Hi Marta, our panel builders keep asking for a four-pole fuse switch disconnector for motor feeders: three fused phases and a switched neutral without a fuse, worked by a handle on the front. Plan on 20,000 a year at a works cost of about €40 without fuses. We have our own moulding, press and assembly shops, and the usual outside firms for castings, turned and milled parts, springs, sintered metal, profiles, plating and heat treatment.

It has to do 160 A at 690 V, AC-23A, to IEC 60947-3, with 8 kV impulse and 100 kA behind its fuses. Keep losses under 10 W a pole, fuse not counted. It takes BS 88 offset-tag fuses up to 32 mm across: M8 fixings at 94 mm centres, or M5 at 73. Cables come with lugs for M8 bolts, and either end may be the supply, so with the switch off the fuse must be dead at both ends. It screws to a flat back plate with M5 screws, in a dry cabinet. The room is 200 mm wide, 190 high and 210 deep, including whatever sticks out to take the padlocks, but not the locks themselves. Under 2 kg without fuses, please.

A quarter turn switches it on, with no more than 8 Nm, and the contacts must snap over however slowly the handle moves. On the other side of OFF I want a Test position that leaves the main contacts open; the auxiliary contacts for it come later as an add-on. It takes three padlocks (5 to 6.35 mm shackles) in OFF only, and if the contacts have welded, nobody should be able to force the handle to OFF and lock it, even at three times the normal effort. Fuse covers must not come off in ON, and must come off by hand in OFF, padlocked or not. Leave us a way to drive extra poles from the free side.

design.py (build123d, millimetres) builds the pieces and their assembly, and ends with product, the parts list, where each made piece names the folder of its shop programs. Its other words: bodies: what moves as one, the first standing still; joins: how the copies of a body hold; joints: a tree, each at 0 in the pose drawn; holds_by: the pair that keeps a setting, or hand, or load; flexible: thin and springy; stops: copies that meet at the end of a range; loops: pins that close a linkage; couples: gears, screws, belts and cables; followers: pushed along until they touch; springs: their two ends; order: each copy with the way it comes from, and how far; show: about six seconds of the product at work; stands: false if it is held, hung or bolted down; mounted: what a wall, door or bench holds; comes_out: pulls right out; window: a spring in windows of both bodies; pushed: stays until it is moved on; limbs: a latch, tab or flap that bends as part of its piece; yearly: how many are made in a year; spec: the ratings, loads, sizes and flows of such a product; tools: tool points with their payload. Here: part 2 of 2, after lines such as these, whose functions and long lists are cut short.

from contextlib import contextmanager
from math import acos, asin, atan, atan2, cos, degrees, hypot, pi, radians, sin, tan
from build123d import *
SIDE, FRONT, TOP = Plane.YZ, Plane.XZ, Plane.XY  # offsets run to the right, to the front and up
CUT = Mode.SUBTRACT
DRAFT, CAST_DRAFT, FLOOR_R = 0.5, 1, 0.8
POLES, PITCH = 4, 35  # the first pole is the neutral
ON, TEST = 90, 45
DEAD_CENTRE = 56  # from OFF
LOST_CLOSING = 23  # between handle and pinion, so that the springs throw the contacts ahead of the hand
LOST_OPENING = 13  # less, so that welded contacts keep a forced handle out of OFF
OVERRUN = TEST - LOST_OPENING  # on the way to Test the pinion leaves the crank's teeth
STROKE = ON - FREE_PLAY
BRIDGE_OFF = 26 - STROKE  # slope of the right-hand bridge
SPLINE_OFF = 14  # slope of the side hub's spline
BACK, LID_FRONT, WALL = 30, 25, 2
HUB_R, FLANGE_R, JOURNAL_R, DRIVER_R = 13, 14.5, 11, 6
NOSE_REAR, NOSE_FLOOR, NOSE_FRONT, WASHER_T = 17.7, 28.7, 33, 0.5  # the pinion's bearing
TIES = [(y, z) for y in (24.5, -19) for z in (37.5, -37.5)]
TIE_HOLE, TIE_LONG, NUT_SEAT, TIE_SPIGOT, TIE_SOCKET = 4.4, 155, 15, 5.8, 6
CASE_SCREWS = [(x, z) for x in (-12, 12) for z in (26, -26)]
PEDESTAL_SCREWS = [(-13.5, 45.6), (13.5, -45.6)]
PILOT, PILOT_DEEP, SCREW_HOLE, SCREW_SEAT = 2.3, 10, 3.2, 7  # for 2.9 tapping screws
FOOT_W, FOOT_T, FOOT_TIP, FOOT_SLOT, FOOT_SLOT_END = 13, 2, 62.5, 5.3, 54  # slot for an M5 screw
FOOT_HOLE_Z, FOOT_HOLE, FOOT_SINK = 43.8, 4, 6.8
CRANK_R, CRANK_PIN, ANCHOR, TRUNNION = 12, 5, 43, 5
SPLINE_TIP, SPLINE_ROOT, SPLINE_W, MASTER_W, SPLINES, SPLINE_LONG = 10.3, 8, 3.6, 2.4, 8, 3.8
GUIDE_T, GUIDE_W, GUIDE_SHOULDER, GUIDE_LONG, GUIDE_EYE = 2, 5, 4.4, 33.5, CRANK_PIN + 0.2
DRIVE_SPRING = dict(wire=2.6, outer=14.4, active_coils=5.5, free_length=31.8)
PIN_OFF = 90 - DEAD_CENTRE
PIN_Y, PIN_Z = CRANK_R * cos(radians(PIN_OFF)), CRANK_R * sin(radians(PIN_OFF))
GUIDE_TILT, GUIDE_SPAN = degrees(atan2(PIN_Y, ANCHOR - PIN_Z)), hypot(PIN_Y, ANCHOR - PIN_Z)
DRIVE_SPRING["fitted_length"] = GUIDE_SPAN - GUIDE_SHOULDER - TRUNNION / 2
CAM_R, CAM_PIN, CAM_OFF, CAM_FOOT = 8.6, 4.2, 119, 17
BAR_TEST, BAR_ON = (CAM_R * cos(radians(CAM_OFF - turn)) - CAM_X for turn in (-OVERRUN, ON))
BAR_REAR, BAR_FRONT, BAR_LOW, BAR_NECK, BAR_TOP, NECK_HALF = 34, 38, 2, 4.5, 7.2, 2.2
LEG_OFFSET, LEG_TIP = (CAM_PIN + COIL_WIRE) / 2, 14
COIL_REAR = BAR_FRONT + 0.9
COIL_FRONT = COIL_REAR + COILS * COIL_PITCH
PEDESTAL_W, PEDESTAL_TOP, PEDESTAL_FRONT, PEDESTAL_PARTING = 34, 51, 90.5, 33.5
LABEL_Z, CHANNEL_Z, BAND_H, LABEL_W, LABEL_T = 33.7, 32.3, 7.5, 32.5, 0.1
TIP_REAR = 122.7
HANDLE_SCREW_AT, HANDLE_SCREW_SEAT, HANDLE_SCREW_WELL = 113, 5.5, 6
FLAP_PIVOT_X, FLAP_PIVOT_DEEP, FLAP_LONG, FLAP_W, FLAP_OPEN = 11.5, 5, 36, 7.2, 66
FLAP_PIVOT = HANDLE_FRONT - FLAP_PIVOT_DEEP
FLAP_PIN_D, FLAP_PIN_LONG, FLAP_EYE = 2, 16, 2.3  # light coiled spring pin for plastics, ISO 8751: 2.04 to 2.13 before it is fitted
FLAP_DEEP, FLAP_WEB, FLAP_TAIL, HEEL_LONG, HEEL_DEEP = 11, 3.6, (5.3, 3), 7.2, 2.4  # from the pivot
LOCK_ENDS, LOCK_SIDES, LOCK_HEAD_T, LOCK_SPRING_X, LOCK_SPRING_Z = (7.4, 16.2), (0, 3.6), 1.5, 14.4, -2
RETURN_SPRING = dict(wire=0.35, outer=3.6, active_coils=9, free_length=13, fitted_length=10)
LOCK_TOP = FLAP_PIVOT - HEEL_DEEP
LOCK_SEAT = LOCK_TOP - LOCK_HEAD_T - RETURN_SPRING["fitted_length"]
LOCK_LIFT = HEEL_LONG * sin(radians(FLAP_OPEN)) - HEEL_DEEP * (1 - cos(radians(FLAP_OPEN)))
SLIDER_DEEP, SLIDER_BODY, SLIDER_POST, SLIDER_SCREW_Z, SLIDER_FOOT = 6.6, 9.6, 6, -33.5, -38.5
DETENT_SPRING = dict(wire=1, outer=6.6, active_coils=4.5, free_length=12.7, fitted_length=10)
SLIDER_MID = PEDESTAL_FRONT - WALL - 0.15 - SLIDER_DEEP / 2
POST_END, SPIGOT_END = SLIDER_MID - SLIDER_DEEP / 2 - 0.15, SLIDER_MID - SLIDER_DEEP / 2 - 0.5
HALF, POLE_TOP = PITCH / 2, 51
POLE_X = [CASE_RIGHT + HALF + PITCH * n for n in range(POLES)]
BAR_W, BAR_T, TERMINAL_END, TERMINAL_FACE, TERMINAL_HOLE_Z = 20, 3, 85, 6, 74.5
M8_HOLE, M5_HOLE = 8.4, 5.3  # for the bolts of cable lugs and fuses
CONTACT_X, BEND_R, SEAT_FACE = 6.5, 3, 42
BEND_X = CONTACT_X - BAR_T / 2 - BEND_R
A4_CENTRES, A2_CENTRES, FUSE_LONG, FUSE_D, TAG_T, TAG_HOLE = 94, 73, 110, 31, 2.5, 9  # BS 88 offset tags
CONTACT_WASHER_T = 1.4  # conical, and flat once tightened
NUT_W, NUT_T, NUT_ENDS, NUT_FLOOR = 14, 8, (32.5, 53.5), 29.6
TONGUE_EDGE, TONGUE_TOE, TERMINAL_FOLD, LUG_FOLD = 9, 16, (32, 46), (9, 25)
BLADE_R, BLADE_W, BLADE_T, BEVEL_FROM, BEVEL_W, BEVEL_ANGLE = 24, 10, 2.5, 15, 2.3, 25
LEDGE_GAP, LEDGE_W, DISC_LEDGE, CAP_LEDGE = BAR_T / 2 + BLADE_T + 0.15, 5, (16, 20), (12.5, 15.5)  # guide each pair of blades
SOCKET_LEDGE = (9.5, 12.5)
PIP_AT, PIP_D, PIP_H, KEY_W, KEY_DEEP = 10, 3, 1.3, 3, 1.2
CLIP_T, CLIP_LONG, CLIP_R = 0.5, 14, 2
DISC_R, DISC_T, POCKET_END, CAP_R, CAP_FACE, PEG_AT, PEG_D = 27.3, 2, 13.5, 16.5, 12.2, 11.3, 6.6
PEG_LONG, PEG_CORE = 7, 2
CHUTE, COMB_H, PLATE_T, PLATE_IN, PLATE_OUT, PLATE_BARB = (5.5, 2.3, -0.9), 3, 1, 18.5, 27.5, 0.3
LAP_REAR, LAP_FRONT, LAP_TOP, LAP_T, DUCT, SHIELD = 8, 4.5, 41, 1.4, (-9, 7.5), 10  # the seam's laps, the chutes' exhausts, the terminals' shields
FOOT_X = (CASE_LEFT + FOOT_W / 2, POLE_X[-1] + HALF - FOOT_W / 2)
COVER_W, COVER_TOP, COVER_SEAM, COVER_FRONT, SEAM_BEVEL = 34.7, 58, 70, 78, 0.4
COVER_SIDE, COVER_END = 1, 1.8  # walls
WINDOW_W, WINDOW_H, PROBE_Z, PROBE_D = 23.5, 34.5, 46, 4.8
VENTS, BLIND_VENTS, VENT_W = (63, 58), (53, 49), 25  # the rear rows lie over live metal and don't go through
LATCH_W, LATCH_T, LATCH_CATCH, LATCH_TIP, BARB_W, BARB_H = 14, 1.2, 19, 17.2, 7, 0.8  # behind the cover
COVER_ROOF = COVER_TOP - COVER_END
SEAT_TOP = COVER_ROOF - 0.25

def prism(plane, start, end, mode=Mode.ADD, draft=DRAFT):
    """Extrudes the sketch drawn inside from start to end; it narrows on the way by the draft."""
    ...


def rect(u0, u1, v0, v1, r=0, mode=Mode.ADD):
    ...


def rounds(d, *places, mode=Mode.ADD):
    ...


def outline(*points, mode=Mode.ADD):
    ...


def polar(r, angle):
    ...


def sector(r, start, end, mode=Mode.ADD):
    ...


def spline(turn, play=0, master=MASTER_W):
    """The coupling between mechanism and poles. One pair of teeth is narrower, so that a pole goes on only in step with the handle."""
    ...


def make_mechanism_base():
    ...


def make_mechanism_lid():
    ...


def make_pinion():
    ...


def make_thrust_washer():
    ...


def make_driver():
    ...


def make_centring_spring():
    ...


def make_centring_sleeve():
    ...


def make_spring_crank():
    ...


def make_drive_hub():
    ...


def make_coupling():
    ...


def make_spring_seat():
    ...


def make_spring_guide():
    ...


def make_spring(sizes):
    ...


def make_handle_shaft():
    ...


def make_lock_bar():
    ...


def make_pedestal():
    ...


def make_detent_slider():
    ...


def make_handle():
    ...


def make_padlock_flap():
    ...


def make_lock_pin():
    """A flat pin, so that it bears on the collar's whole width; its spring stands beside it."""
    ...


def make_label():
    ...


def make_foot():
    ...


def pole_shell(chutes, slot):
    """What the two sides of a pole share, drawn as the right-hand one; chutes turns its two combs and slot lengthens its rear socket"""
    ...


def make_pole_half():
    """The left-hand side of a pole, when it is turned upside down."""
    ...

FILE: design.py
def make_pole_lid():
    """The right-hand side. It laps the seam wherever that lies between live metal and the panel or a hand."""
    reach, lap, duct_end = HALF - WALL + 0.6, (BACK + 0.1, BACK + 0.1 + LAP_T), HALF - WALL - COMB_H
    barb = [(LATCH_CATCH - 0.15, POLE_TOP + 1), (LATCH_CATCH - 0.15, COVER_ROOF - 0.2), (LATCH_CATCH + 0.05 + BARB_H, COVER_ROOF + BARB_H),
            (LATCH_CATCH + 1.4, COVER_ROOF + BARB_H), (LATCH_CATCH + 3.6, COVER_ROOF - 0.4), (LATCH_CATCH + 3.6, POLE_TOP + 1)]
    with BuildPart() as part:
        pole_shell(chutes=0, slot=0)
        with prism(SIDE, 0, 3.5):
            rect(BACK - 1, lap[1], -LAP_TOP, LAP_TOP)
        with prism(SIDE, 0, -LAP_REAR):
            rect(*lap, -LAP_TOP, LAP_TOP)
        with prism(SIDE, 0, duct_end + 1.5):  # the walls step out behind both chutes, to let their gas through
            rect(BACK - 1, lap[1], DUCT[0] - 1.5, DUCT[1] + 1.5)
            rect(1 - BACK, -lap[1], -DUCT[1] - 1.3, 1.5 - DUCT[0])
        with prism(SIDE, 0, -LAP_FRONT):
            rect(-lap[0], -lap[1], -DUCT[1] - 1.3, 1.5 - DUCT[0])
            rect(1 - BACK, -lap[1], LUG_FOLD[0], 1.5 - DUCT[0])
        with prism(SIDE, 0, reach):  # the lock bar's guide
            rect(1 - BACK, -BAR_FRONT - WALL, BAR_LOW - 1.6, BAR_TOP + 1.6)
        with prism(SIDE, 0, HALF, CUT):
            rect(-BAR_FRONT - 0.3, -BAR_REAR + 0.3, BAR_LOW - 0.3, BAR_TOP + 0.3)
        with prism(SIDE, 0, duct_end, CUT), PolarLocations(0, 2):
            rect(PLATE_OUT, lap[0], *DUCT)
        for z in (-1, 1):
            for way, underside in ((1, POLE_TOP - 1), (-1, POLE_TOP + 0.1)):  # one hood over the nut block, across both sides
                with prism(SIDE, 0, way * reach):
                    rect(1.5 - NUT_FLOOR, BAR_T - SEAT_FACE, z * (NUT_ENDS[1] + 0.2), z * SEAT_TOP)
                    rect(1.5 - NUT_FLOOR, -NUT_FLOOR, z * underside, z * SEAT_TOP)
                    rect(0.5 - LATCH_CATCH, -NUT_FLOOR, z * underside, z * (POLE_TOP + 1.6))
                with prism(SIDE, 0, way * BARB_W / 2):  # barb for the cover's latch, ramped both ways
                    outline(*[(-depth, z * height) for depth, height in barb])
            with prism(SIDE, NUT_W / 2 + 0.2, NUT_W / 2 + WALL, draft=0):
                rect(-NUT_FLOOR + 0.5, BAR_T - SEAT_FACE + 0.1, z * (POLE_TOP - 1), z * (SEAT_TOP - 1))
    return part.part


def make_rotor():
    edge, rim = BLADE_W / 2 + 0.1, CONTACT_X + BAR_T / 2 + BLADE_T
    with BuildPart() as part:
        with prism(SIDE, -DISC_T / 2, DISC_T / 2, draft=0):
            Circle(DISC_R)
        for way, turn in ((1, 0), (-1, 90)):
            bosses = polar(PEG_AT, turn + 90), polar(PEG_AT, turn - 90)
            with prism(SIDE, way * DISC_T / 2, way * rim, draft=2 * DRAFT):  # arches that brace the pocket's walls
                Circle(CAP_R)
                Rectangle(2 * DISC_R, 2 * (edge + 1.2), rotation=turn, mode=CUT)
            with prism(SIDE, way * DISC_T / 2, way * rim):  # the bridge's pocket and its key
                with PolarLocations(0, 2, turn):
                    rect(-POCKET_END, POCKET_END, edge + 1.2, edge + 3.2)
                    for end in (-1, 1):
                        rect(end * (CLIP_LONG / 2 + 0.2), end * POCKET_END, edge, edge + 2)
                with Locations(Rot(Z=turn)):
                    rect(0.1 - KEY_W / 2, KEY_W / 2 - 0.1, KEY_DEEP - edge, -edge - 2)
            with prism(SIDE, way * DISC_T / 2, way * (CONTACT_X - LEDGE_GAP), draft=0), PolarLocations(0, 2, turn):
                rect(*DISC_LEDGE, -LEDGE_W / 2, LEDGE_W / 2)
            with prism(SIDE, way * DISC_T / 2, way * CAP_FACE):
                rounds(PEG_D + 3.2, *bosses)
            with prism(SIDE, way * rim, way * DISC_T / 2, CUT, 2 * DRAFT):  # the hollows under the arches
                Circle(CAP_R - WALL)
                Rectangle(2 * DISC_R, 2 * (edge + 3.2), rotation=turn, mode=CUT)
                rounds(PEG_D + 3.2, *bosses, mode=CUT)
                fillet(vertices(), WALL / 2)
            fillet(part.edges(Select.LAST).filter_by_position(Axis.X, way * DISC_T / 2 - 0.01, way * DISC_T / 2 + 0.01), 0.6)
            with prism(SIDE, way * CAP_FACE, way * DISC_T / 2, CUT):  # a hole and a slot for the cap's pegs
                rounds(PEG_D, polar(PEG_AT, turn + 90))
                with Locations(polar(PEG_AT, turn - 90)):
                    SlotOverall(PEG_D + 0.4, PEG_D, rotation=turn + 90)
    return part.part


def rotor_cap(way, ledge):
    """Journal, flange, ledges and pegs of both caps."""
    with prism(SIDE, way * CAP_FACE, way * (HALF - WALL - 0.2)):
        Circle(CAP_R)
    with prism(SIDE, way * (HALF - WALL - 0.2), way * (HALF - 0.1), draft=0):
        Circle(HUB_R)
    with prism(SIDE, way * CAP_FACE, way * (CONTACT_X + LEDGE_GAP), draft=0), PolarLocations(0, 2, 45 - 45 * way):
        rect(*ledge, -LEDGE_W / 2, LEDGE_W / 2)
    with prism(SIDE, way * CAP_FACE, way * (CAP_FACE - PEG_LONG)):
        with PolarLocations(PEG_AT, 2, 45 + 45 * way):
            Circle(PEG_D / 2 + 0.03)
    chamfer(edges().group_by(Axis.X)[0 if way > 0 else -1], 0.4)
    with prism(SIDE, way * (CAP_FACE - PEG_LONG), way * CAP_FACE, CUT, 2 * DRAFT), PolarLocations(PEG_AT, 2, 45 + 45 * way):
        Circle(PEG_CORE / 2)


def make_socket_cap():
    with BuildPart() as part:
        rotor_cap(-1, SOCKET_LEDGE)
        with prism(SIDE, -HALF, SPLINE_LONG + 0.2 - HALF, CUT):
            spline(SPLINE_OFF - BRIDGE_OFF, 0.2)
    return part.part


def make_spline_cap():
    with BuildPart() as part:
        rotor_cap(1, CAP_LEDGE)
        with prism(SIDE, HALF - 0.1, HALF + SPLINE_LONG):
            spline(SPLINE_OFF - BRIDGE_OFF)
        with prism(SIDE, HALF + SPLINE_LONG, CAP_FACE + 2, CUT):
            Circle(6)
        with prism(SIDE, CAP_FACE, CAP_FACE + 3, CUT, 0):
            for turn in (0, 180):
                sector(HUB_R - 1.8, turn - 68, turn + 68)
            Circle(7.6, mode=CUT)
    return part.part


def make_blade():
    """Lies on z = 0 with its contact face up. An open pair rests on its pips, 0.4 closer than the tongue is thick."""
    edge, drop = BLADE_W / 2, BEVEL_W * tan(radians(BEVEL_ANGLE))
    with BuildPart() as part:
        with prism(TOP, 0, BLADE_T, draft=0):
            Rectangle(2 * BLADE_R, BLADE_W)
            Circle(BLADE_R, mode=Mode.INTERSECT)
            rect(-KEY_W / 2, KEY_W / 2, -edge, KEY_DEEP - edge, mode=CUT)
        for x in (-1, 1):  # lead-ins
            with prism(SIDE, x * BEVEL_FROM, x * BLADE_R, CUT, 0):
                for y in (-1, 1):
                    outline((y * edge, BLADE_T), (y * (edge - BEVEL_W), BLADE_T), (y * edge, BLADE_T - drop))
        for start, mode in ((BLADE_T, Mode.ADD), (0, CUT)):
            with prism(TOP, start, start + PIP_H, mode, 0):
                rounds(PIP_D, (-PIP_AT, 0), (PIP_AT, 0))
    return part.part


def clip_path():
    """Corners of the contact spring's middle line, across the blades and along their width."""
    grip = BAR_T / 2 + BLADE_T + CLIP_T / 2
    leg = [(grip + 1.3, BLADE_W / 2 + 0.85), (grip - 0.16, -0.5), (grip + 0.6, -3.5)]
    return [(-x, y) for x, y in leg[::-1]] + leg


def make_contact_spring():
    with BuildPart() as part:
        with BuildLine(TOP.offset(-CLIP_LONG / 2), mode=Mode.PRIVATE) as path:
            FilletPolyline(*clip_path(), radius=CLIP_R + CLIP_T / 2)
        with BuildSketch(Plane(path.wire() @ 0, x_dir=(0, 0, 1), z_dir=path.wire() % 0)):
            rect(0, CLIP_LONG, -CLIP_T / 2, CLIP_T / 2)
        sweep(path=path.wire())
    return part.part


TERMINAL_PLATE = [(BEND_X, TERMINAL_FOLD[0]), (BEND_X, POLE_TOP - WALL), (BAR_W / 2, POLE_TOP - WALL), (BAR_W / 2, TERMINAL_END), (-BAR_W / 2, TERMINAL_END),
                  (-BAR_W / 2, POLE_TOP - WALL), (-14, POLE_TOP - WALL), (-14, TERMINAL_FOLD[0])]
TERMINAL_TONGUE = [(0, TERMINAL_FOLD[0]), (6, TERMINAL_FOLD[0]), (TONGUE_EDGE, 29), (TONGUE_EDGE, TONGUE_TOE), (TONGUE_TOE, TONGUE_EDGE), (24, TONGUE_EDGE), (24, 28),
                   (13, TERMINAL_FOLD[1]), (0, TERMINAL_FOLD[1])]
LUG_PLATE = [(x, -z) for x, z in [(BEND_X, LUG_FOLD[0]), (BEND_X, 29), (BAR_W / 2, 29), (BAR_W / 2, FUSE_LONG / 2), (-BAR_W / 2, FUSE_LONG / 2), (-BAR_W / 2, 35),
                                  (-13, 32), (-13, 20), (-4, LUG_FOLD[0])]]
LUG_TONGUE = [(-f, -z) for f, z in [(SEAT_FACE - BAR_T - BEND_R, LUG_FOLD[0]), (TONGUE_TOE, TONGUE_EDGE), (TONGUE_EDGE, TONGUE_TOE), (TONGUE_EDGE, 22), (15, 28),
                                    (BACK - WALL - 0.2, 28), (BACK - WALL - 0.2, LUG_FOLD[1]), (SEAT_FACE - BAR_T - BEND_R, LUG_FOLD[1])]]


def folded(face, plate, tongue):
    """A copper plate that faces front, with a contact tongue folded back from it."""
    with prism(FRONT, face - BAR_T, face, draft=0):
        outline(*plate)
    with prism(TOP, tongue[0][1], tongue[-1][1], draft=0):
        with Locations((BEND_X, BAR_T + BEND_R - face)):
            sector(BEND_R + BAR_T, -90, 0)
            Circle(BEND_R, mode=CUT)
    with prism(SIDE, CONTACT_X - BAR_T / 2, CONTACT_X + BAR_T / 2, draft=0):
        outline(*tongue)


def make_terminal():
    with BuildPart() as part:
        folded(TERMINAL_FACE, TERMINAL_PLATE, TERMINAL_TONGUE)
        with prism(FRONT, 0, TERMINAL_FACE, CUT, 0):
            rounds(M8_HOLE, (0, TERMINAL_HOLE_Z))
    return part.part


def make_fuse_lug():
    with BuildPart() as part:  # M8 for A4 fuses, M5 for A2 and A3
        folded(SEAT_FACE, LUG_PLATE, LUG_TONGUE)
        with prism(FRONT, BACK, SEAT_FACE, CUT, 0):
            rounds(M8_HOLE, (0, -A4_CENTRES / 2))
            rounds(M5_HOLE, (0, -A2_CENTRES / 2))
    return part.part


def make_nut_block():
    with BuildPart() as part:  # tapped M8 and M5
        with prism(FRONT, SEAT_FACE - BAR_T - NUT_T, SEAT_FACE - BAR_T, draft=0):
            rect(-NUT_W / 2, NUT_W / 2, -NUT_ENDS[0], -NUT_ENDS[1])
            rounds(8, (0, -A4_CENTRES / 2), mode=CUT)
            rounds(5, (0, -A2_CENTRES / 2), mode=CUT)
    return part.part


def make_arc_plate():
    root, leg, finger = HALF - WALL, 11.6, BLADE_R + 0.8
    with BuildPart() as part:
        with prism(TOP, -PLATE_T / 2, PLATE_T / 2, draft=0):
            outline((1.6, PLATE_OUT), (1.6, finger), (leg - 1.5, finger), (leg, finger - 1.5), (leg, PLATE_IN), (root, PLATE_IN), (root, PLATE_OUT))
            for edge, way in ((PLATE_IN, -1), (PLATE_OUT, 1)):  # barbs
                outline((root, edge), (root - 1.2, edge + way * PLATE_BARB), (root - 2, edge + way * PLATE_BARB), (root - 2, edge))
    return part.part


def make_neutral_link():
    with BuildPart() as part:
        with prism(FRONT, SEAT_FACE, SEAT_FACE + TAG_T, draft=0):
            RectangleRounded(BAR_W, FUSE_LONG, 2)
            rounds(TAG_HOLE, (0, A4_CENTRES / 2), (0, -A4_CENTRES / 2), mode=CUT)
    return part.part


def make_fuse_link():
    axis = -SEAT_FACE - 0.5 - FUSE_D / 2
    with BuildPart() as part:  # BS 88 A4
        with prism(TOP, -28, 28, draft=0):
            rounds(FUSE_D, (0, axis))
        for z in (-1, 1):
            with prism(SIDE, -9.5, 9.5, draft=0):
                rect(-SEAT_FACE, -SEAT_FACE - TAG_T, z * 28, z * FUSE_LONG / 2)
                rect(-SEAT_FACE, axis, z * 28, z * (28 + TAG_T))
        with prism(FRONT, SEAT_FACE, SEAT_FACE + TAG_T, CUT, 0):
            rounds(TAG_HOLE, (0, A4_CENTRES / 2), (0, -A4_CENTRES / 2))
    return part.part


def cover_room(mode):
    flare = (BACK - LATCH_TIP) * tan(radians(DRAFT))
    with prism(FRONT, LATCH_TIP, COVER_SEAM, mode):
        Rectangle(COVER_W - 2 * (COVER_SIDE - flare), 2 * (COVER_ROOF + flare))


def make_fuse_cover():
    """It pulls off by hand. Its latches stand out behind it, so that no slit opens over live metal."""
    with BuildPart() as part:
        with prism(FRONT, BACK, COVER_SEAM, draft=0):
            RectangleRounded(COVER_W, 2 * COVER_TOP, 1)
        with prism(FRONT, BACK, LATCH_TIP):  # latches
            for z in (-1, 1):
                rect(-LATCH_W / 2, LATCH_W / 2, z * (COVER_ROOF - 1), z * (COVER_ROOF + LATCH_T))
        cover_room(CUT)
        with prism(TOP, -COVER_TOP, -COVER_TOP - 0.7, draft=0):  # gate pad on the underside
            rect(-3, 3, -COVER_SEAM, 1.6 - COVER_SEAM)
        for z in (-1, 1):
            with prism(TOP, z * COVER_TOP, z * (COVER_TOP + 0.7), draft=0):  # pad at the rear edge
                rect(-2.5, 2.5, -BACK, -BACK - 2)
            with prism(TOP, z * COVER_TOP, z * (COVER_TOP - 2.5), CUT, 0):
                rect(-VENT_W / 2, VENT_W / 2, -VENTS[0] - 1.5, -VENTS[0] + 1.5)
                rect(-BARB_W / 2 - 0.3, BARB_W / 2 + 0.3, -LATCH_CATCH, -LATCH_CATCH - 4)
            for rows, deep in ((VENTS[1:], 2.5), (BLIND_VENTS, 0.7)):
                with prism(TOP, z * COVER_TOP, z * (COVER_TOP - deep), CUT, 0):
                    for at in rows:
                        for x in (-1, 1):
                            rect(x, x * VENT_W / 2, -at - 1, -at + 1)
        with prism(SIDE, -HALF, HALF, CUT, 0):  # keyholes for the lock bar
            rect(-BACK, -BAR_FRONT, BAR_NECK - 0.3, BAR_TOP + 0.3)
            rect(0.3 - BAR_REAR, -BAR_FRONT - 0.3, BAR_LOW - 0.3, BAR_TOP + 0.3)
    return part.part


def make_cover_front():
    floor, lip = COVER_FRONT - WALL, COVER_ROOF - 0.45
    with BuildPart() as part:
        with prism(FRONT, COVER_SEAM, COVER_FRONT):
            RectangleRounded(COVER_W, 2 * COVER_TOP, 1.3)
        fillet(part.faces().sort_by(Axis.Y)[0].edges(), 1)
        chamfer(part.faces().sort_by(Axis.Y)[-1].edges(), SEAM_BEVEL)
        with prism(FRONT, COVER_SEAM, COVER_SEAM - 2, draft=0):  # lips that find the cover
            for z in (-1, 1):
                rect(-12, 12, z * (lip - 2), z * lip)
        with prism(FRONT, COVER_SEAM - 2, floor, CUT):
            RectangleRounded(COVER_W - 3.2, 2 * (lip - 1.1), 1)
        with prism(FRONT, COVER_FRONT, COVER_FRONT - 0.8, CUT, 0):  # label channels
            for z in (-1, 1):
                rect(-HALF, HALF, z * CHANNEL_Z - BAND_H / 2, z * CHANNEL_Z + BAND_H / 2)
        with prism(FRONT, COVER_FRONT, floor, CUT, 0):
            rounds(PROBE_D, (0, PROBE_Z), (0, -PROBE_Z))
            Rectangle(1.2, 2 * COVER_TOP, mode=CUT)
            RectangleRounded(WINDOW_W, WINDOW_H, 0.8)
        for low in (CHANNEL_Z - BAND_H / 2, -CHANNEL_Z - BAND_H / 2):  # the channels' notches are backed, as the fuse's caps lie behind them
            with prism(FRONT, floor, floor - 0.7, draft=0):
                rect(-14, 14, low - 1.5, low + 2.5)
            with prism(FRONT, COVER_FRONT, floor + 0.5, CUT, 0):
                for x in (-1, 1):
                    rect(x * 9.5, x * 12.5, low, low + 1)
    return part.part


def make_window():
    floor = COVER_FRONT - WALL
    with BuildPart() as part:
        with prism(FRONT, floor, floor - 1.2, draft=0):
            RectangleRounded(WINDOW_W + 4, WINDOW_H + 4, 1)
        with prism(FRONT, floor, COVER_FRONT, draft=2):
            RectangleRounded(WINDOW_W - 0.2, WINDOW_H - 0.2, 0.8)
        with prism(FRONT, floor - 1.2, COVER_FRONT - 1.3, CUT, 2):
            RectangleRounded(WINDOW_W - 2.8, WINDOW_H - 2.8, 0.5)
    return part.part


def make_screw(d, length, head_d, head_h, key=0):
    with BuildPart() as part:
        Cylinder(head_d / 2, head_h, align=(Align.CENTER, Align.CENTER, Align.MIN))
        fillet(part.edges().sort_by(Axis.Z)[-1], head_h * (0.1 if key else 0.45))
        Cylinder(d / 2, length, align=(Align.CENTER, Align.CENTER, Align.MAX))
        with prism(TOP, head_h, head_h / 2, CUT, 0):
            if key:
                RegularPolygon(key / 2, 6, major_radius=False)
            else:
                Rectangle(d, 0.6)
                Rectangle(0.6, d)
    return part.part


def make_countersunk_screw():
    with BuildPart() as part:
        Cone(1.5, 3.36, 1.86, align=(Align.CENTER, Align.CENTER, Align.MAX))
        Cylinder(1.5, 8, align=(Align.CENTER, Align.CENTER, Align.MAX))
    return part.part


def make_button_screw():
    with BuildPart() as part:
        with BuildSketch(FRONT):
            with BuildLine():
                dome = ThreePointArc((7, 0.7), (5.2, 3), (2.9, 4.4))
                Polyline(dome @ 1, (0, 4.4), (0, -14), (4, -14), (4, 0), (7, 0), dome @ 0)
            make_face()
        revolve(axis=Axis.Z)
        with prism(TOP, 4.4, 1.8, CUT, 0):
            RegularPolygon(2.5, 6, major_radius=False)
    return part.part


def make_flap_pin():
    with BuildPart() as part:
        with Locations((0, 0, FLAP_PIN_LONG / 2)):
            Cylinder(FLAP_PIN_D / 2, FLAP_PIN_LONG)
            chamfer(part.edges().filter_by(GeomType.CIRCLE), 0.1)
            Cylinder(FLAP_PIN_D / 2 - 0.25, FLAP_PIN_LONG, mode=CUT)
    return part.part


def make_ring(bore, outside, start, end, nut=False):
    with BuildPart() as part:
        with prism(TOP, start, end, draft=0):
            RegularPolygon(outside / 2, 6, major_radius=False) if nut else Circle(outside / 2)
            if bore:
                Circle(bore / 2, mode=CUT)
    return part.part


if __name__ == "__main__":
    mid = Pos(0, 0, TERMINAL_END)
    forward, backward, right = Rot(X=90), Rot(X=-90), Rot(Y=90)  # where a part's z points
    ends = [Rot(), Rot(Y=180)]
    poles = [mid * Pos(x, 0, 0) for x in POLE_X]
    halves = [pole * end for pole in poles for end in ends]
    rotors = [pole * Rot(X=BRIDGE_OFF) for pole in poles]
    bridges = [rotor * Rot(X=turn) * Pos(x, 0, 0) for rotor in rotors for x, turn in ((CONTACT_X, 0), (-CONTACT_X, 90))]
    chutes = [pole * Rot(X=turn) * Pos(0, 0, v) * end for pole in poles for end, turns in zip(ends, ((0, 180), (90, 270))) for turn in turns for v in CHUTE]
    anchors = [mid * Rot(X=turn) * Pos(0, 0, ANCHOR) * Rot(X=GUIDE_TILT) for turn in (0, 180)]
    feet = [mid * Pos(x, BACK, 0) * end * Pos(0, 0, FOOT_HOLE_Z) for x in FOOT_X for end in ends]
    fuse_bolts = [half * Pos(0, -SEAT_FACE - TAG_T, A4_CENTRES / 2) * forward for half in halves]
    ties = [mid * Pos(0, y, z) * right for y, z in TIES]
    slider_post = mid * Pos(0, -POST_END, SLIDER_SCREW_Z) * backward

    pole_half, pole_lid, rotor, socket_cap, spline_cap = make_pole_half(), make_pole_lid(), make_rotor(), make_socket_cap(), make_spline_cap()
    blade, contact_spring, terminal, fuse_lug, arc_plate = make_blade(), make_contact_spring(), make_terminal(), make_fuse_lug(), make_arc_plate()
    nut_block, fuse_link, fuse_cover, cover_front, window = make_nut_block(), make_fuse_link(), make_fuse_cover(), make_cover_front(), make_window()
    seat, guide, drive_spring = make_spring_seat(), make_spring_guide(), make_spring(DRIVE_SPRING)
    foot, label, foot_screw = make_foot(), make_label(), make_countersunk_screw()
    case_screw, shaft_screw = make_screw(2.9, 16, 5.5, 2.4), make_screw(3, 8, 5.5, 3, 2.5)
    tie_rod, fuse_screw = make_ring(0, 4, -TIE_LONG, 0), make_button_screw()
    tie_nut, tie_washer, lock_washer = make_ring(4, 7, 0, 3.2, True), make_ring(4.3, 9, 0, 0.8), make_ring(8.2, 16, 0, CONTACT_WASHER_T)
    foot_nut, insert = make_ring(3, 5.5, 0, 2.4, True), make_ring(3, 4, -6, 0)

    assembly = Compound(children=[
        mid * make_mechanism_base(),  # Mechanism base-1
        mid * make_mechanism_lid(),  # Mechanism lid-1
        mid * make_pinion(),  # Pinion-1
        mid * make_thrust_washer(),  # Thrust washer-1
        mid * make_driver(),  # Driver-1
        mid * make_spring_crank(),  # Spring crank-1
        mid * make_drive_hub(),  # Drive hub-1
        mid * make_coupling(),  # Coupling-1
        *[place * seat for place in anchors],  # Spring seat
        *[place * Pos(0, 0, -GUIDE_SPAN) * guide for place in anchors],  # Spring guide
        *[place * Pos(0, 0, GUIDE_SHOULDER - GUIDE_SPAN) * drive_spring for place in anchors],  # Drive spring
        mid * make_handle_shaft(),  # Handle shaft-1
        mid * make_lock_bar(),  # Lock bar-1
        mid * Rot(Y=-CAM_OFF) * make_centring_spring(),  # Centring spring-1
        mid * make_centring_sleeve(),  # Centring sleeve-1
        mid * make_pedestal(),  # Pedestal-1
        mid * Pos(0, -SLIDER_MID, 0) * make_detent_slider(),  # Detent slider-1
        mid * make_handle(),  # Handle-1
        mid * Pos(FLAP_PIVOT_X, -FLAP_PIVOT, 0) * make_padlock_flap(),  # Padlock flap-1
        mid * Pos(FLAP_PIVOT_X, -FLAP_PIVOT, -6) * make_flap_pin(),  # Flap pin-1
        mid * make_lock_pin(),  # Lock pin-1
        mid * Pos(LOCK_SPRING_X, -LOCK_SEAT, LOCK_SPRING_Z) * forward * make_spring(RETURN_SPRING),  # Return spring-1
        mid * Pos(0, -SLIDER_MID, SLIDER_FOOT) * Rot(X=180) * make_spring(DETENT_SPRING),  # Detent spring-1
        mid * Pos(0, -PEDESTAL_FRONT, LABEL_Z) * label,  # Top label-1
        mid * Pos(0, -PEDESTAL_FRONT, -LABEL_Z) * label,  # Bottom label-1
        *[place * pole_half for place in halves[1::2]],  # Pole half
        *[place * pole_lid for place in poles],  # Pole lid
        *[place * terminal for place in halves],  # Terminal
        *[place * fuse_lug for place in halves],  # Fuse lug
        *[place * nut_block for place in halves],  # Nut block
        *[place * arc_plate for place in chutes],  # Arc plate
        *[place * rotor for place in rotors],  # Rotor
        *[place * socket_cap for place in rotors],  # Socket cap
        *[place * spline_cap for place in rotors],  # Spline cap
        *[place * Rot(Z=turn) * Plane((-BAR_T / 2 - BLADE_T, 0, 0), (0, 1, 0), (1, 0, 0)).location * blade for place in bridges for turn in (0, 180)],  # Blade
        *[place * forward * contact_spring for place in bridges],  # Contact spring
        poles[0] * make_neutral_link(),  # Neutral link-1
        *[place * fuse_link for place in poles[1:]],  # Fuse link
        *[place * lock_washer for place in fuse_bolts],  # Lock washer
        *[place * Pos(0, 0, CONTACT_WASHER_T) * fuse_screw for place in fuse_bolts],  # Fuse screw
        *[place * fuse_cover for place in poles],  # Fuse cover
        *[place * cover_front for place in poles],  # Cover front
        *[place * window for place in poles],  # Window
        *[place * foot for place in feet],  # Foot
        *[place * Pos(0, FOOT_T, 0) * backward * foot_screw for place in feet],  # Foot screw
        *[place * backward * insert for place in feet[:2]],  # Foot insert
        *[place * Pos(0, -WALL, 0) * forward * foot_nut for place in feet[2:]],  # Foot nut
        *[place * Pos(0, 0, x) * tie_nut for x in (NUT_SEAT - 3.2, POLE_X[-1] + HALF + 0.8) for place in ties],  # Tie nut
        *[place * Pos(0, 0, POLE_X[-1] + HALF) * tie_washer for place in ties],  # Tie washer
        *[place * Pos(0, 0, NUT_SEAT - 6 + TIE_LONG) * tie_rod for place in ties],  # Tie rod
        *[mid * Pos(x, -SCREW_SEAT, z) * forward * case_screw for x, z in CASE_SCREWS],  # Case screw
        *[mid * Pos(x, -PEDESTAL_PARTING, z) * forward * case_screw for x, z in PEDESTAL_SCREWS],  # Case screw
        mid * Pos(0, -NOSE_REAR, 0) * backward * shaft_screw,  # Shaft screw-1
        mid * Pos(0, -HANDLE_SCREW_AT, -HANDLE_SCREW_SEAT) * Rot(X=180) * shaft_screw,  # Shaft screw-2
        slider_post * make_ring(3.2, 9, 0, 0.8),  # Slider washer-1
        slider_post * Pos(0, 0, 0.8) * make_screw(2.9, 6.5, 5.5, 2.4),  # Slider screw-1
    ])


def made(name, material, finish, **more):
    return {name: {"folder": name.lower().replace(" ", "_"), "material": material, "finish": finish, **more}}


def copies(name, *numbers):
    return [f"{name}-{n}" for n in numbers]


def series(name, count, group=0):
    return copies(name, *range(group * count + 1, (group + 1) * count + 1))


def at(x, y, z):
    return [x, y, z + TERMINAL_END]


def put(names, way, travel):
    return {"put": [names] if isinstance(names, str) else names, "from": way, "travel": travel}


X, Y, Z, LEFT, AHEAD, DOWN = [1, 0, 0], [0, 1, 0], [0, 0, 1], [-1, 0, 0], [0, -1, 0], [0, 0, -1]
GREY, WHITE, HOUSING, GEAR_STEEL = "#62686a plastic", "#e6e7e3 plastic", "PA6-GF30 V0", "alloy steel 42CrMo4"
ALONG = [[0, -way * sin(radians(GUIDE_TILT)), way * cos(radians(GUIDE_TILT))] for way in (1, -1)]
PIN_ON = polar(CRANK_R, PIN_OFF + ON)
SEAT_SWING = GUIDE_TILT + degrees(atan2(-PIN_ON[0], ANCHOR - PIN_ON[1]))
LATCH_BEND = degrees(atan((BARB_H + 0.1) / (BACK - LATCH_CATCH)))
COVER_TRAVEL = [FLAP_PIVOT - FLAP_DEEP - WALL - COVER_FRONT - 0.2, TIP_REAR - COVER_FRONT - 0.2, 60, 60]  # the grip stands in front of the first two


def on_guide(n, distance):
    return at(0, (1 - 2 * n) * PIN_Y + ALONG[n][1] * distance, (1 - 2 * n) * PIN_Z + ALONG[n][2] * distance)


def leg_tip(depth, side):
    x, z = polar(hypot(LEG_TIP, side), CAM_OFF + degrees(atan2(side, LEG_TIP)))
    return at(x, -depth, z)


def pole_steps(n):
    """A pole is built lying on its left-hand half."""
    blades, springs, plates = series("Blade", 4, n), series("Contact spring", 2, n), series("Arc plate", 12, n)
    terminals, lugs, nuts = series("Terminal", 2, n), series("Fuse lug", 2, n), series("Nut block", 2, n)
    bridges = [{"group": f"bridge {2 * n + k + 1}", "steps": [{"put": [blades[2 * k]]}, put(blades[2 * k + 1], X, 5), put(springs[k], [0, *polar(1, BRIDGE_OFF + 90 * k + 90)], 12)]} for k in (0, 1)]
    return [
        *bridges,
        {"group": f"rotor {n + 1}", "steps": [{"put": [f"Rotor-{n + 1}"]}, put(f"@bridge {2 * n + 1}", X, 15), put(f"Spline cap-{n + 1}", X, 10),
                                              put(f"@bridge {2 * n + 2}", LEFT, 15), put(f"Socket cap-{n + 1}", LEFT, 10)]},
        {"group": f"half {n + 1}", "steps": [{"put": [f"Pole lid-{n + 1}"]}, put(plates[:6], LEFT, 20)]},
        {"group": f"pole {n + 1}", "steps": [{"put": [f"Pole half-{n + 1}"]}, put(plates[6:], X, 20), put(nuts, X, 20), put([terminals[1], lugs[1]], X, 25), put(f"@rotor {n + 1}", X, 40),
                                             put([terminals[0], lugs[0]], X, 25), put(f"@half {n + 1}", X, 40)]},
        {"group": f"cover {n + 1}", "steps": [{"put": [f"Cover front-{n + 1}"]}, put(f"Window-{n + 1}", Y, 12), put(f"Fuse cover-{n + 1}", Y, 10)]},
    ]


product = {
    "name": "Four-pole switch-disconnector-fuse, 160 A",
    "yearly": 20000,
    "pieces": {
        **made("Mechanism base", HOUSING, WHITE),
        **made("Mechanism lid", HOUSING, WHITE),
        **made("Pinion", GEAR_STEEL, "blackened steel"),
        **made("Thrust washer", "stainless spring steel 301", "stainless steel"),
        **made("Driver", "zinc", "zinc"),
        **made("Spring crank", GEAR_STEEL, "blackened steel"),
        **made("Drive hub", GEAR_STEEL, "blackened steel"),
        **made("Coupling", GEAR_STEEL, "blackened steel"),
        **made("Spring seat", "zinc", "zinc"),
        **made("Spring guide", "steel DC01", "zinc steel"),
        **made("Drive spring", "spring steel", "steel"),
        **made("Return spring", "stainless steel 304", "stainless steel"),
        **made("Detent spring", "spring steel", "steel"),
        **made("Centring spring", "spring steel", "steel"),
        **made("Centring sleeve", HOUSING, GREY),
        **made("Handle shaft", GEAR_STEEL, "blackened steel"),
        **made("Lock bar", HOUSING, GREY),
        **made("Pedestal", HOUSING, GREY),
        **made("Detent slider", "acetal (POM)", GREY),
        **made("Handle", "PA6-GF30", "#1c1c1c plastic"),
        **made("Padlock flap", "PA6-GF30", "#d42a14 plastic"),
        **made("Lock pin", "zinc", "zinc"),
        **made("Top label", "polyester film", "#d8000f plastic", folder="label"),
        **made("Bottom label", "polyester film", "#d9dadc plastic", folder="label"),
        **made("Pole half", HOUSING, WHITE),
        **made("Pole lid", HOUSING, WHITE),
        **made("Terminal", "copper ETP", "silver"),
        **made("Fuse lug", "copper ETP", "silver"),
        **made("Nut block", "mild steel S235", "zinc steel"),
        **made("Arc plate", "steel DC01", "nickel"),
        **made("Rotor", "PBT-GF30 V0", WHITE),
        **made("Socket cap", "PBT-GF30 V0", WHITE),
        **made("Spline cap", "PBT-GF30 V0", WHITE),
        **made("Blade", "copper ETP", "silver"),
        **made("Contact spring", "stainless spring steel 301", "stainless steel", flexible=True),
        **made("Neutral link", "copper ETP", "silver"),
        **made("Fuse cover", "PC V0", GREY),
        **made("Cover front", "PC V0", GREY),
        **made("Window", "PC V0", "dark grey clear"),
        **made("Foot", "structural steel S355", "zinc steel"),
        "Fuse link": {"bought": "fuse link BS 88 A4, 160 A gG 690 V 12 W", "material": "steatite", "finish": "#8c8a86 plastic", "grams": 150},
        "Lock washer": {"bought": "conical contact washer M8, NF E25-511 Z, 8.2 x 16 x 1.4", "material": "spring steel", "finish": "zinc steel", "grams": 1.6},
        "Fuse screw": {"bought": "ISO7380 M8x14"},
        "Flap pin": {"bought": "coiled spring pin ISO 8751 2 x 16, light duty, 1.5 kN", "material": "spring steel", "finish": "oiled spring steel", "grams": 0.17, "flexible": True},
        "Foot screw": {"bought": "ISO10642 M3x8 thread lock"},
        "Foot insert": {"bought": "INSERT M3x6"},
        "Foot nut": {"bought": "ISO4032 M3"},
        "Tie nut": {"bought": "ISO4032 M4"},
        "Tie washer": {"bought": "ISO7089 M4"},
        "Tie rod": {"bought": f"ROD M4x{TIE_LONG} thread lock"},
        "Case screw": {"bought": "TAPPING 2.9x16"},
        "Shaft screw": {"bought": "ISO4762 M3x8 thread lock"},
        "Slider washer": {"bought": "large or penny washer ISO7093 M3, 9 x 0.8, zinc steel", "material": "mild steel", "finish": "zinc steel", "grams": 0.35},
        "Slider screw": {"bought": "TAPPING 2.9x6.5"},
    },
    "bodies": {
        "frame": ["Mechanism base-1"],
        "washer": ["Thrust washer-1"],
        "pinion": ["Pinion-1"],
        "handle": ["Handle-1", "Handle shaft-1", "Driver-1", "Flap pin-1", "Centring sleeve-1", "Centring spring-1", "Return spring-1", *series("Shaft screw", 2)],
        "flap": ["Padlock flap-1"],
        "lock pin": ["Lock pin-1"],
        "slider": ["Detent slider-1"],
        "crank": ["Spring crank-1"],
        "contacts": ["Drive hub-1", "Coupling-1", *series("Rotor", POLES), *series("Socket cap", POLES), *series("Spline cap", POLES),
                     *series("Blade", 4 * POLES), *series("Contact spring", 2 * POLES)],
        "bar": ["Lock bar-1"],
        **{f"seat {n}": [f"Spring seat-{n}"] for n in (1, 2)},
        **{f"guide {n}": [f"Spring guide-{n}", f"Drive spring-{n}"] for n in (1, 2)},
        **{f"cover {n + 1}": [f"{name}-{n + 1}" for name in ("Fuse cover", "Cover front", "Window")] for n in range(POLES)},
    },
    "joins": [
        ["Flap pin-1", "Handle-1", "press"],
        ["Top label-1", "Pedestal-1", "glue"],
        ["Bottom label-1", "Pedestal-1", "glue"],
        *[[insert, "Mechanism base-1", "press"] for insert in series("Foot insert", 2)],  # knurled and set hot
        *[[f"Pole half-{n + 1}", f"Pole lid-{n + 1}", "press"] for n in range(POLES)],  # the spigots only hold until the tie rods clamp the halves
        # Each plate is pinched on its faces and at its barbs; the rotor's disc keeps it from leaving its comb
        *[[plate, f"Pole {side}-{n + 1}", "press"] for n in range(POLES) for k, side in enumerate(("lid", "half")) for plate in series("Arc plate", 6, 2 * n + k)],
        *[[f"{cap}-{n + 1}", f"Rotor-{n + 1}", "press"] for n in range(POLES) for cap in ("Socket cap", "Spline cap")],  # keyed by the pegs, kept on by the pole's walls
        *[[f"{name}-{n + 1}", f"Cover front-{n + 1}", "weld"] for n in range(POLES) for name in ("Window", "Fuse cover")],  # ultrasonic, the ridges that melt left out
    ],
    "joints": [
        {"name": "switch", "type": "hinge", "on": "frame", "moves": "washer", "at": at(0, -LID_FRONT, 0), "axis": Y, "range": [0, ON]},
        {"name": "overrun", "type": "hinge", "on": "washer", "moves": "pinion", "at": at(0, -LID_FRONT, 0), "axis": Y, "range": [-OVERRUN, 0]},
        {"name": "play", "type": "hinge", "on": "pinion", "moves": "handle", "at": at(0, -LID_FRONT, 0), "axis": Y, "range": [-LOST_OPENING, LOST_CLOSING], "holds_by": ["Detent slider-1", "Handle-1"]},
        {"name": "crank", "type": "hinge", "on": "frame", "moves": "crank", "at": at(0, 0, 0), "axis": X, "range": [0, ON]},
        {"name": "contacts", "type": "hinge", "on": "frame", "moves": "contacts", "at": at(0, 0, 0), "axis": X, "range": [0, STROKE]},
        {"name": "bar", "type": "slide", "on": "frame", "moves": "bar", "at": at(POLE_X[1], -(BAR_REAR + BAR_FRONT) / 2, BAR_NECK), "axis": X, "range": [BAR_TEST, BAR_ON]},
        {"name": "flap", "type": "hinge", "on": "handle", "moves": "flap", "at": at(FLAP_PIVOT_X, -FLAP_PIVOT, 0), "axis": DOWN, "range": [0, FLAP_OPEN], "holds_by": ["Lock pin-1", "Padlock flap-1"]},
        {"name": "lock", "type": "slide", "on": "handle", "moves": "lock pin", "at": at(sum(LOCK_ENDS) / 2, -LOCK_SEAT, sum(LOCK_SIDES) / 2), "axis": Y, "range": [0, LOCK_LIFT + 0.1]},
        {"name": "detent", "type": "slide", "on": "frame", "moves": "slider", "at": at(0, -SLIDER_MID, SLIDER_SCREW_Z), "axis": DOWN, "range": [0, 1.5]},
        *[{"name": f"seat {n + 1}", "type": "hinge", "on": "frame", "moves": f"seat {n + 1}", "at": on_guide(n, GUIDE_SPAN), "axis": X, "range": [-SEAT_SWING - 0.1, 0]} for n in (0, 1)],
        *[{"name": f"guide {n + 1}", "type": "slide", "on": f"seat {n + 1}", "moves": f"guide {n + 1}", "at": on_guide(n, GUIDE_SPAN - 8), "axis": ALONG[n],
           "range": [0, GUIDE_SPAN - ANCHOR + CRANK_R + 0.05]} for n in (0, 1)],
        *[{"name": f"cover {n + 1}", "type": "slide", "on": "frame", "moves": f"cover {n + 1}", "at": at(POLE_X[n], -BACK, 0), "axis": AHEAD, "range": [0, COVER_TRAVEL[n]], "comes_out": True} for n in range(POLES)],
    ],
    "limbs": [{"name": f"{end} latch {n + 1}", "of": f"Fuse cover-{n + 1}", "at": at(POLE_X[n], -BACK, z * (COVER_ROOF + LATCH_T / 2)), "axis": [z, 0, 0], "range": [0, LATCH_BEND],
               "box": [[-LATCH_W / 2 - 0.5, -BACK, z * COVER_TOP - 3], [LATCH_W / 2 + 0.5, 1 - LATCH_TIP, z * COVER_TOP + 3]]}
              for n in range(POLES) for end, z in (("top", 1), ("bottom", -1))],
    "stops": [
        {"joint": "overrun", "at": -OVERRUN, "between": ["Pinion-1", "Mechanism lid-1"]},
        *[{"joint": "switch", "at": end, "between": ["Spring crank-1", "Mechanism base-1"]} for end in (0, ON)],
        {"joint": "switch", "at": ON, "between": ["Handle-1", "Pedestal-1"]},
        *[{"joint": "play", "at": end, "between": ["Driver-1", "Pinion-1"]} for end in (-LOST_OPENING, LOST_CLOSING)],
        *[{"joint": "flap", "at": end, "between": ["Padlock flap-1", "Handle-1"]} for end in (0, FLAP_OPEN)],
    ],
    # Past dead centre the springs drive the crank, and the crank the pinion, which runs ahead of the handle
    "couples": [{"follows": "crank", "drive": "switch", "ratio": 1, "between": ["Spring crank-1", "Pinion-1"]}],
    "loops": [{"between": [f"guide {n + 1}", "crank"], "at": on_guide(n, 0), "axis": X} for n in (0, 1)],
    "followers": [
        {"joint": "contacts", "between": ["Coupling-1", "Spring crank-1"], "pushed": True},
        {"joint": "bar", "between": ["Lock bar-1", "Pinion-1"], "pushed": True},
        {"joint": "lock", "between": ["Lock pin-1", "Padlock flap-1"], "toward": -1},
        {"joint": "detent", "between": ["Detent slider-1", "Handle-1"], "toward": -1},
        *[{"joint": f"{end} latch {n + 1}", "between": [f"{end} latch {n + 1}", f"Pole lid-{n + 1}"], "toward": -1} for n in range(POLES) for end in ("top", "bottom")],
    ],

    "springs": [
        *[{"copy": f"Drive spring-{n + 1}", "from": [f"guide {n + 1}", on_guide(n, GUIDE_SHOULDER)], "to": [f"seat {n + 1}", on_guide(n, GUIDE_SPAN - TRUNNION / 2)]} for n in (0, 1)],
        {"copy": "Return spring-1", "from": ["handle", at(LOCK_SPRING_X, -LOCK_SEAT, LOCK_SPRING_Z)], "to": ["lock pin", at(LOCK_SPRING_X, LOCK_HEAD_T - LOCK_TOP, LOCK_SPRING_Z)]},
        {"copy": "Detent spring-1", "from": ["slider", at(0, -SLIDER_MID, SLIDER_FOOT)], "to": ["frame", at(0, -SLIDER_MID, SLIDER_FOOT - DETENT_SPRING["fitted_length"])]},
        {"copy": "Centring spring-1", "from": ["pinion", leg_tip(COIL_REAR, -LEG_OFFSET)], "to": ["handle", leg_tip(COIL_FRONT, LEG_OFFSET)], "window": True},
    ],
    "order": [
        *[step for n in range(POLES) for step in pole_steps(n)],
        {"group": "drive", "steps": [
            {"put": ["Spring crank-1"]},
            put(series("Spring guide", 2), LEFT, 12),
            *[put(f"{name}-{n + 1}", ALONG[n], 35) for name in ("Drive spring", "Spring seat") for n in (0, 1)],
            put("Drive hub-1", LEFT, 35), put("Coupling-1", X, 15)]},
        {"group": "input", "steps": [{"put": ["Driver-1"]}, put("Handle shaft-1", AHEAD, 15), put("Shaft screw-1", Y, 10), put("Pinion-1", Y, 25), put("Thrust washer-1", AHEAD, 110)]},
        {"group": "lid", "steps": [{"put": ["Mechanism lid-1"]}, put(copies("Tie nut", 3, 4), Y, 30), put(copies("Tie rod", 3, 4), X, 15), put("@input", Y, 120)]},
        {"group": "pedestal", "steps": [
            {"put": ["Pedestal-1"]}, put("Detent slider-1", Y, 70), put("Detent spring-1", Y, 70),
            put("Slider washer-1", Y, 70), put("Slider screw-1", Y, 70), put(["Top label-1", "Bottom label-1"], AHEAD, 20)]},
        {"group": "grip", "steps": [{"put": ["Handle-1"]}, put("Return spring-1", AHEAD, 25), put("Lock pin-1", AHEAD, 25), put("Padlock flap-1", AHEAD, 20), put("Flap pin-1", Z, 25)]},
        {"put": ["Mechanism base-1"]},
        put(series("Foot insert", 2), Y, 10),
        put(copies("Tie nut", 1, 2), AHEAD, 35),
        put(copies("Tie rod", 1, 2), X, 15),  # the rods hold their nuts before the case is shut, and the poles slide over them
        put("@drive", AHEAD, 30),
        put("@lid", AHEAD, 25),
        put(series("Case screw", 4), AHEAD, 40),
        put("Lock bar-1", Z, 15),
        put("Centring spring-1", AHEAD, 90),
        put("Centring sleeve-1", AHEAD, 90),
        *[put(f"@pole {n + 1}", X, TIE_LONG) for n in range(POLES)],
        put(series("Foot nut", 2), X, 12),
        put(series("Tie washer", 4), X, 10),
        put(series("Tie nut", 4, 1), X, 10),
        put(series("Foot", 4), Y, 10),
        put(series("Foot screw", 4), Y, 12),
        put("@pedestal", AHEAD, 100),
        put(copies("Case screw", 5, 6), AHEAD, 80),
        put(["Neutral link-1", *series("Fuse link", 3)], AHEAD, 20),
        put(series("Lock washer", 8), AHEAD, 35),
        put(series("Fuse screw", 8), AHEAD, 45),
        *[put(f"@cover {n + 1}", AHEAD, 60) for n in range(POLES)],
        put("@grip", AHEAD, 40),
        put("Shaft screw-2", DOWN, 20),
    ],
    "show": [
        {"move": {"play": LOST_CLOSING}, "seconds": 0.3},
        {"move": {"switch": DEAD_CENTRE}, "seconds": 0.7},
        {"move": {"switch": ON, "play": 0}, "seconds": 0.2},
        {"move": {"play": -LOST_OPENING}, "seconds": 0.6},
        {"move": {"switch": DEAD_CENTRE}, "seconds": 0.5},
        {"move": {"switch": 0, "play": 0}, "seconds": 0.2},
        {"move": {"overrun": -OVERRUN}, "seconds": 0.4},
        {"move": {"play": -LOST_OPENING}, "seconds": 0.3},
        {"move": {"overrun": 0, "play": 0}, "seconds": 0.5},
        {"move": {"flap": FLAP_OPEN}, "seconds": 0.6},
        {"move": {"cover 4": 50}, "seconds": 0.9},
        {"move": {"cover 4": 0, "flap": 0}, "seconds": 0.8},
    ],
    "stands": False,
    "mounted": series("Foot", 4),
    "spec": {
        "volts": 690, "amps": 160, "hz": 50, "ka": 100, "bil_kv": 8, "watts_lost": 72,
        "size": [181, 161, 170], "grams": 2580,  # with three fuse links
        "mates": [[terminal, "lug M8"] for terminal in series("Terminal", 2 * POLES)],
        "swap": {"pull": AHEAD, "grip": "Fuse link-3", "release": "cover 4", "live": False, "tools": True},  # the cover and two screws free it
        "work": [{"drive": "switch", "by": "hand", "out": "contacts", "travel": STROKE}],
        "loads": [{"joint": "switch", "newton_metres": 7}],
    },
}
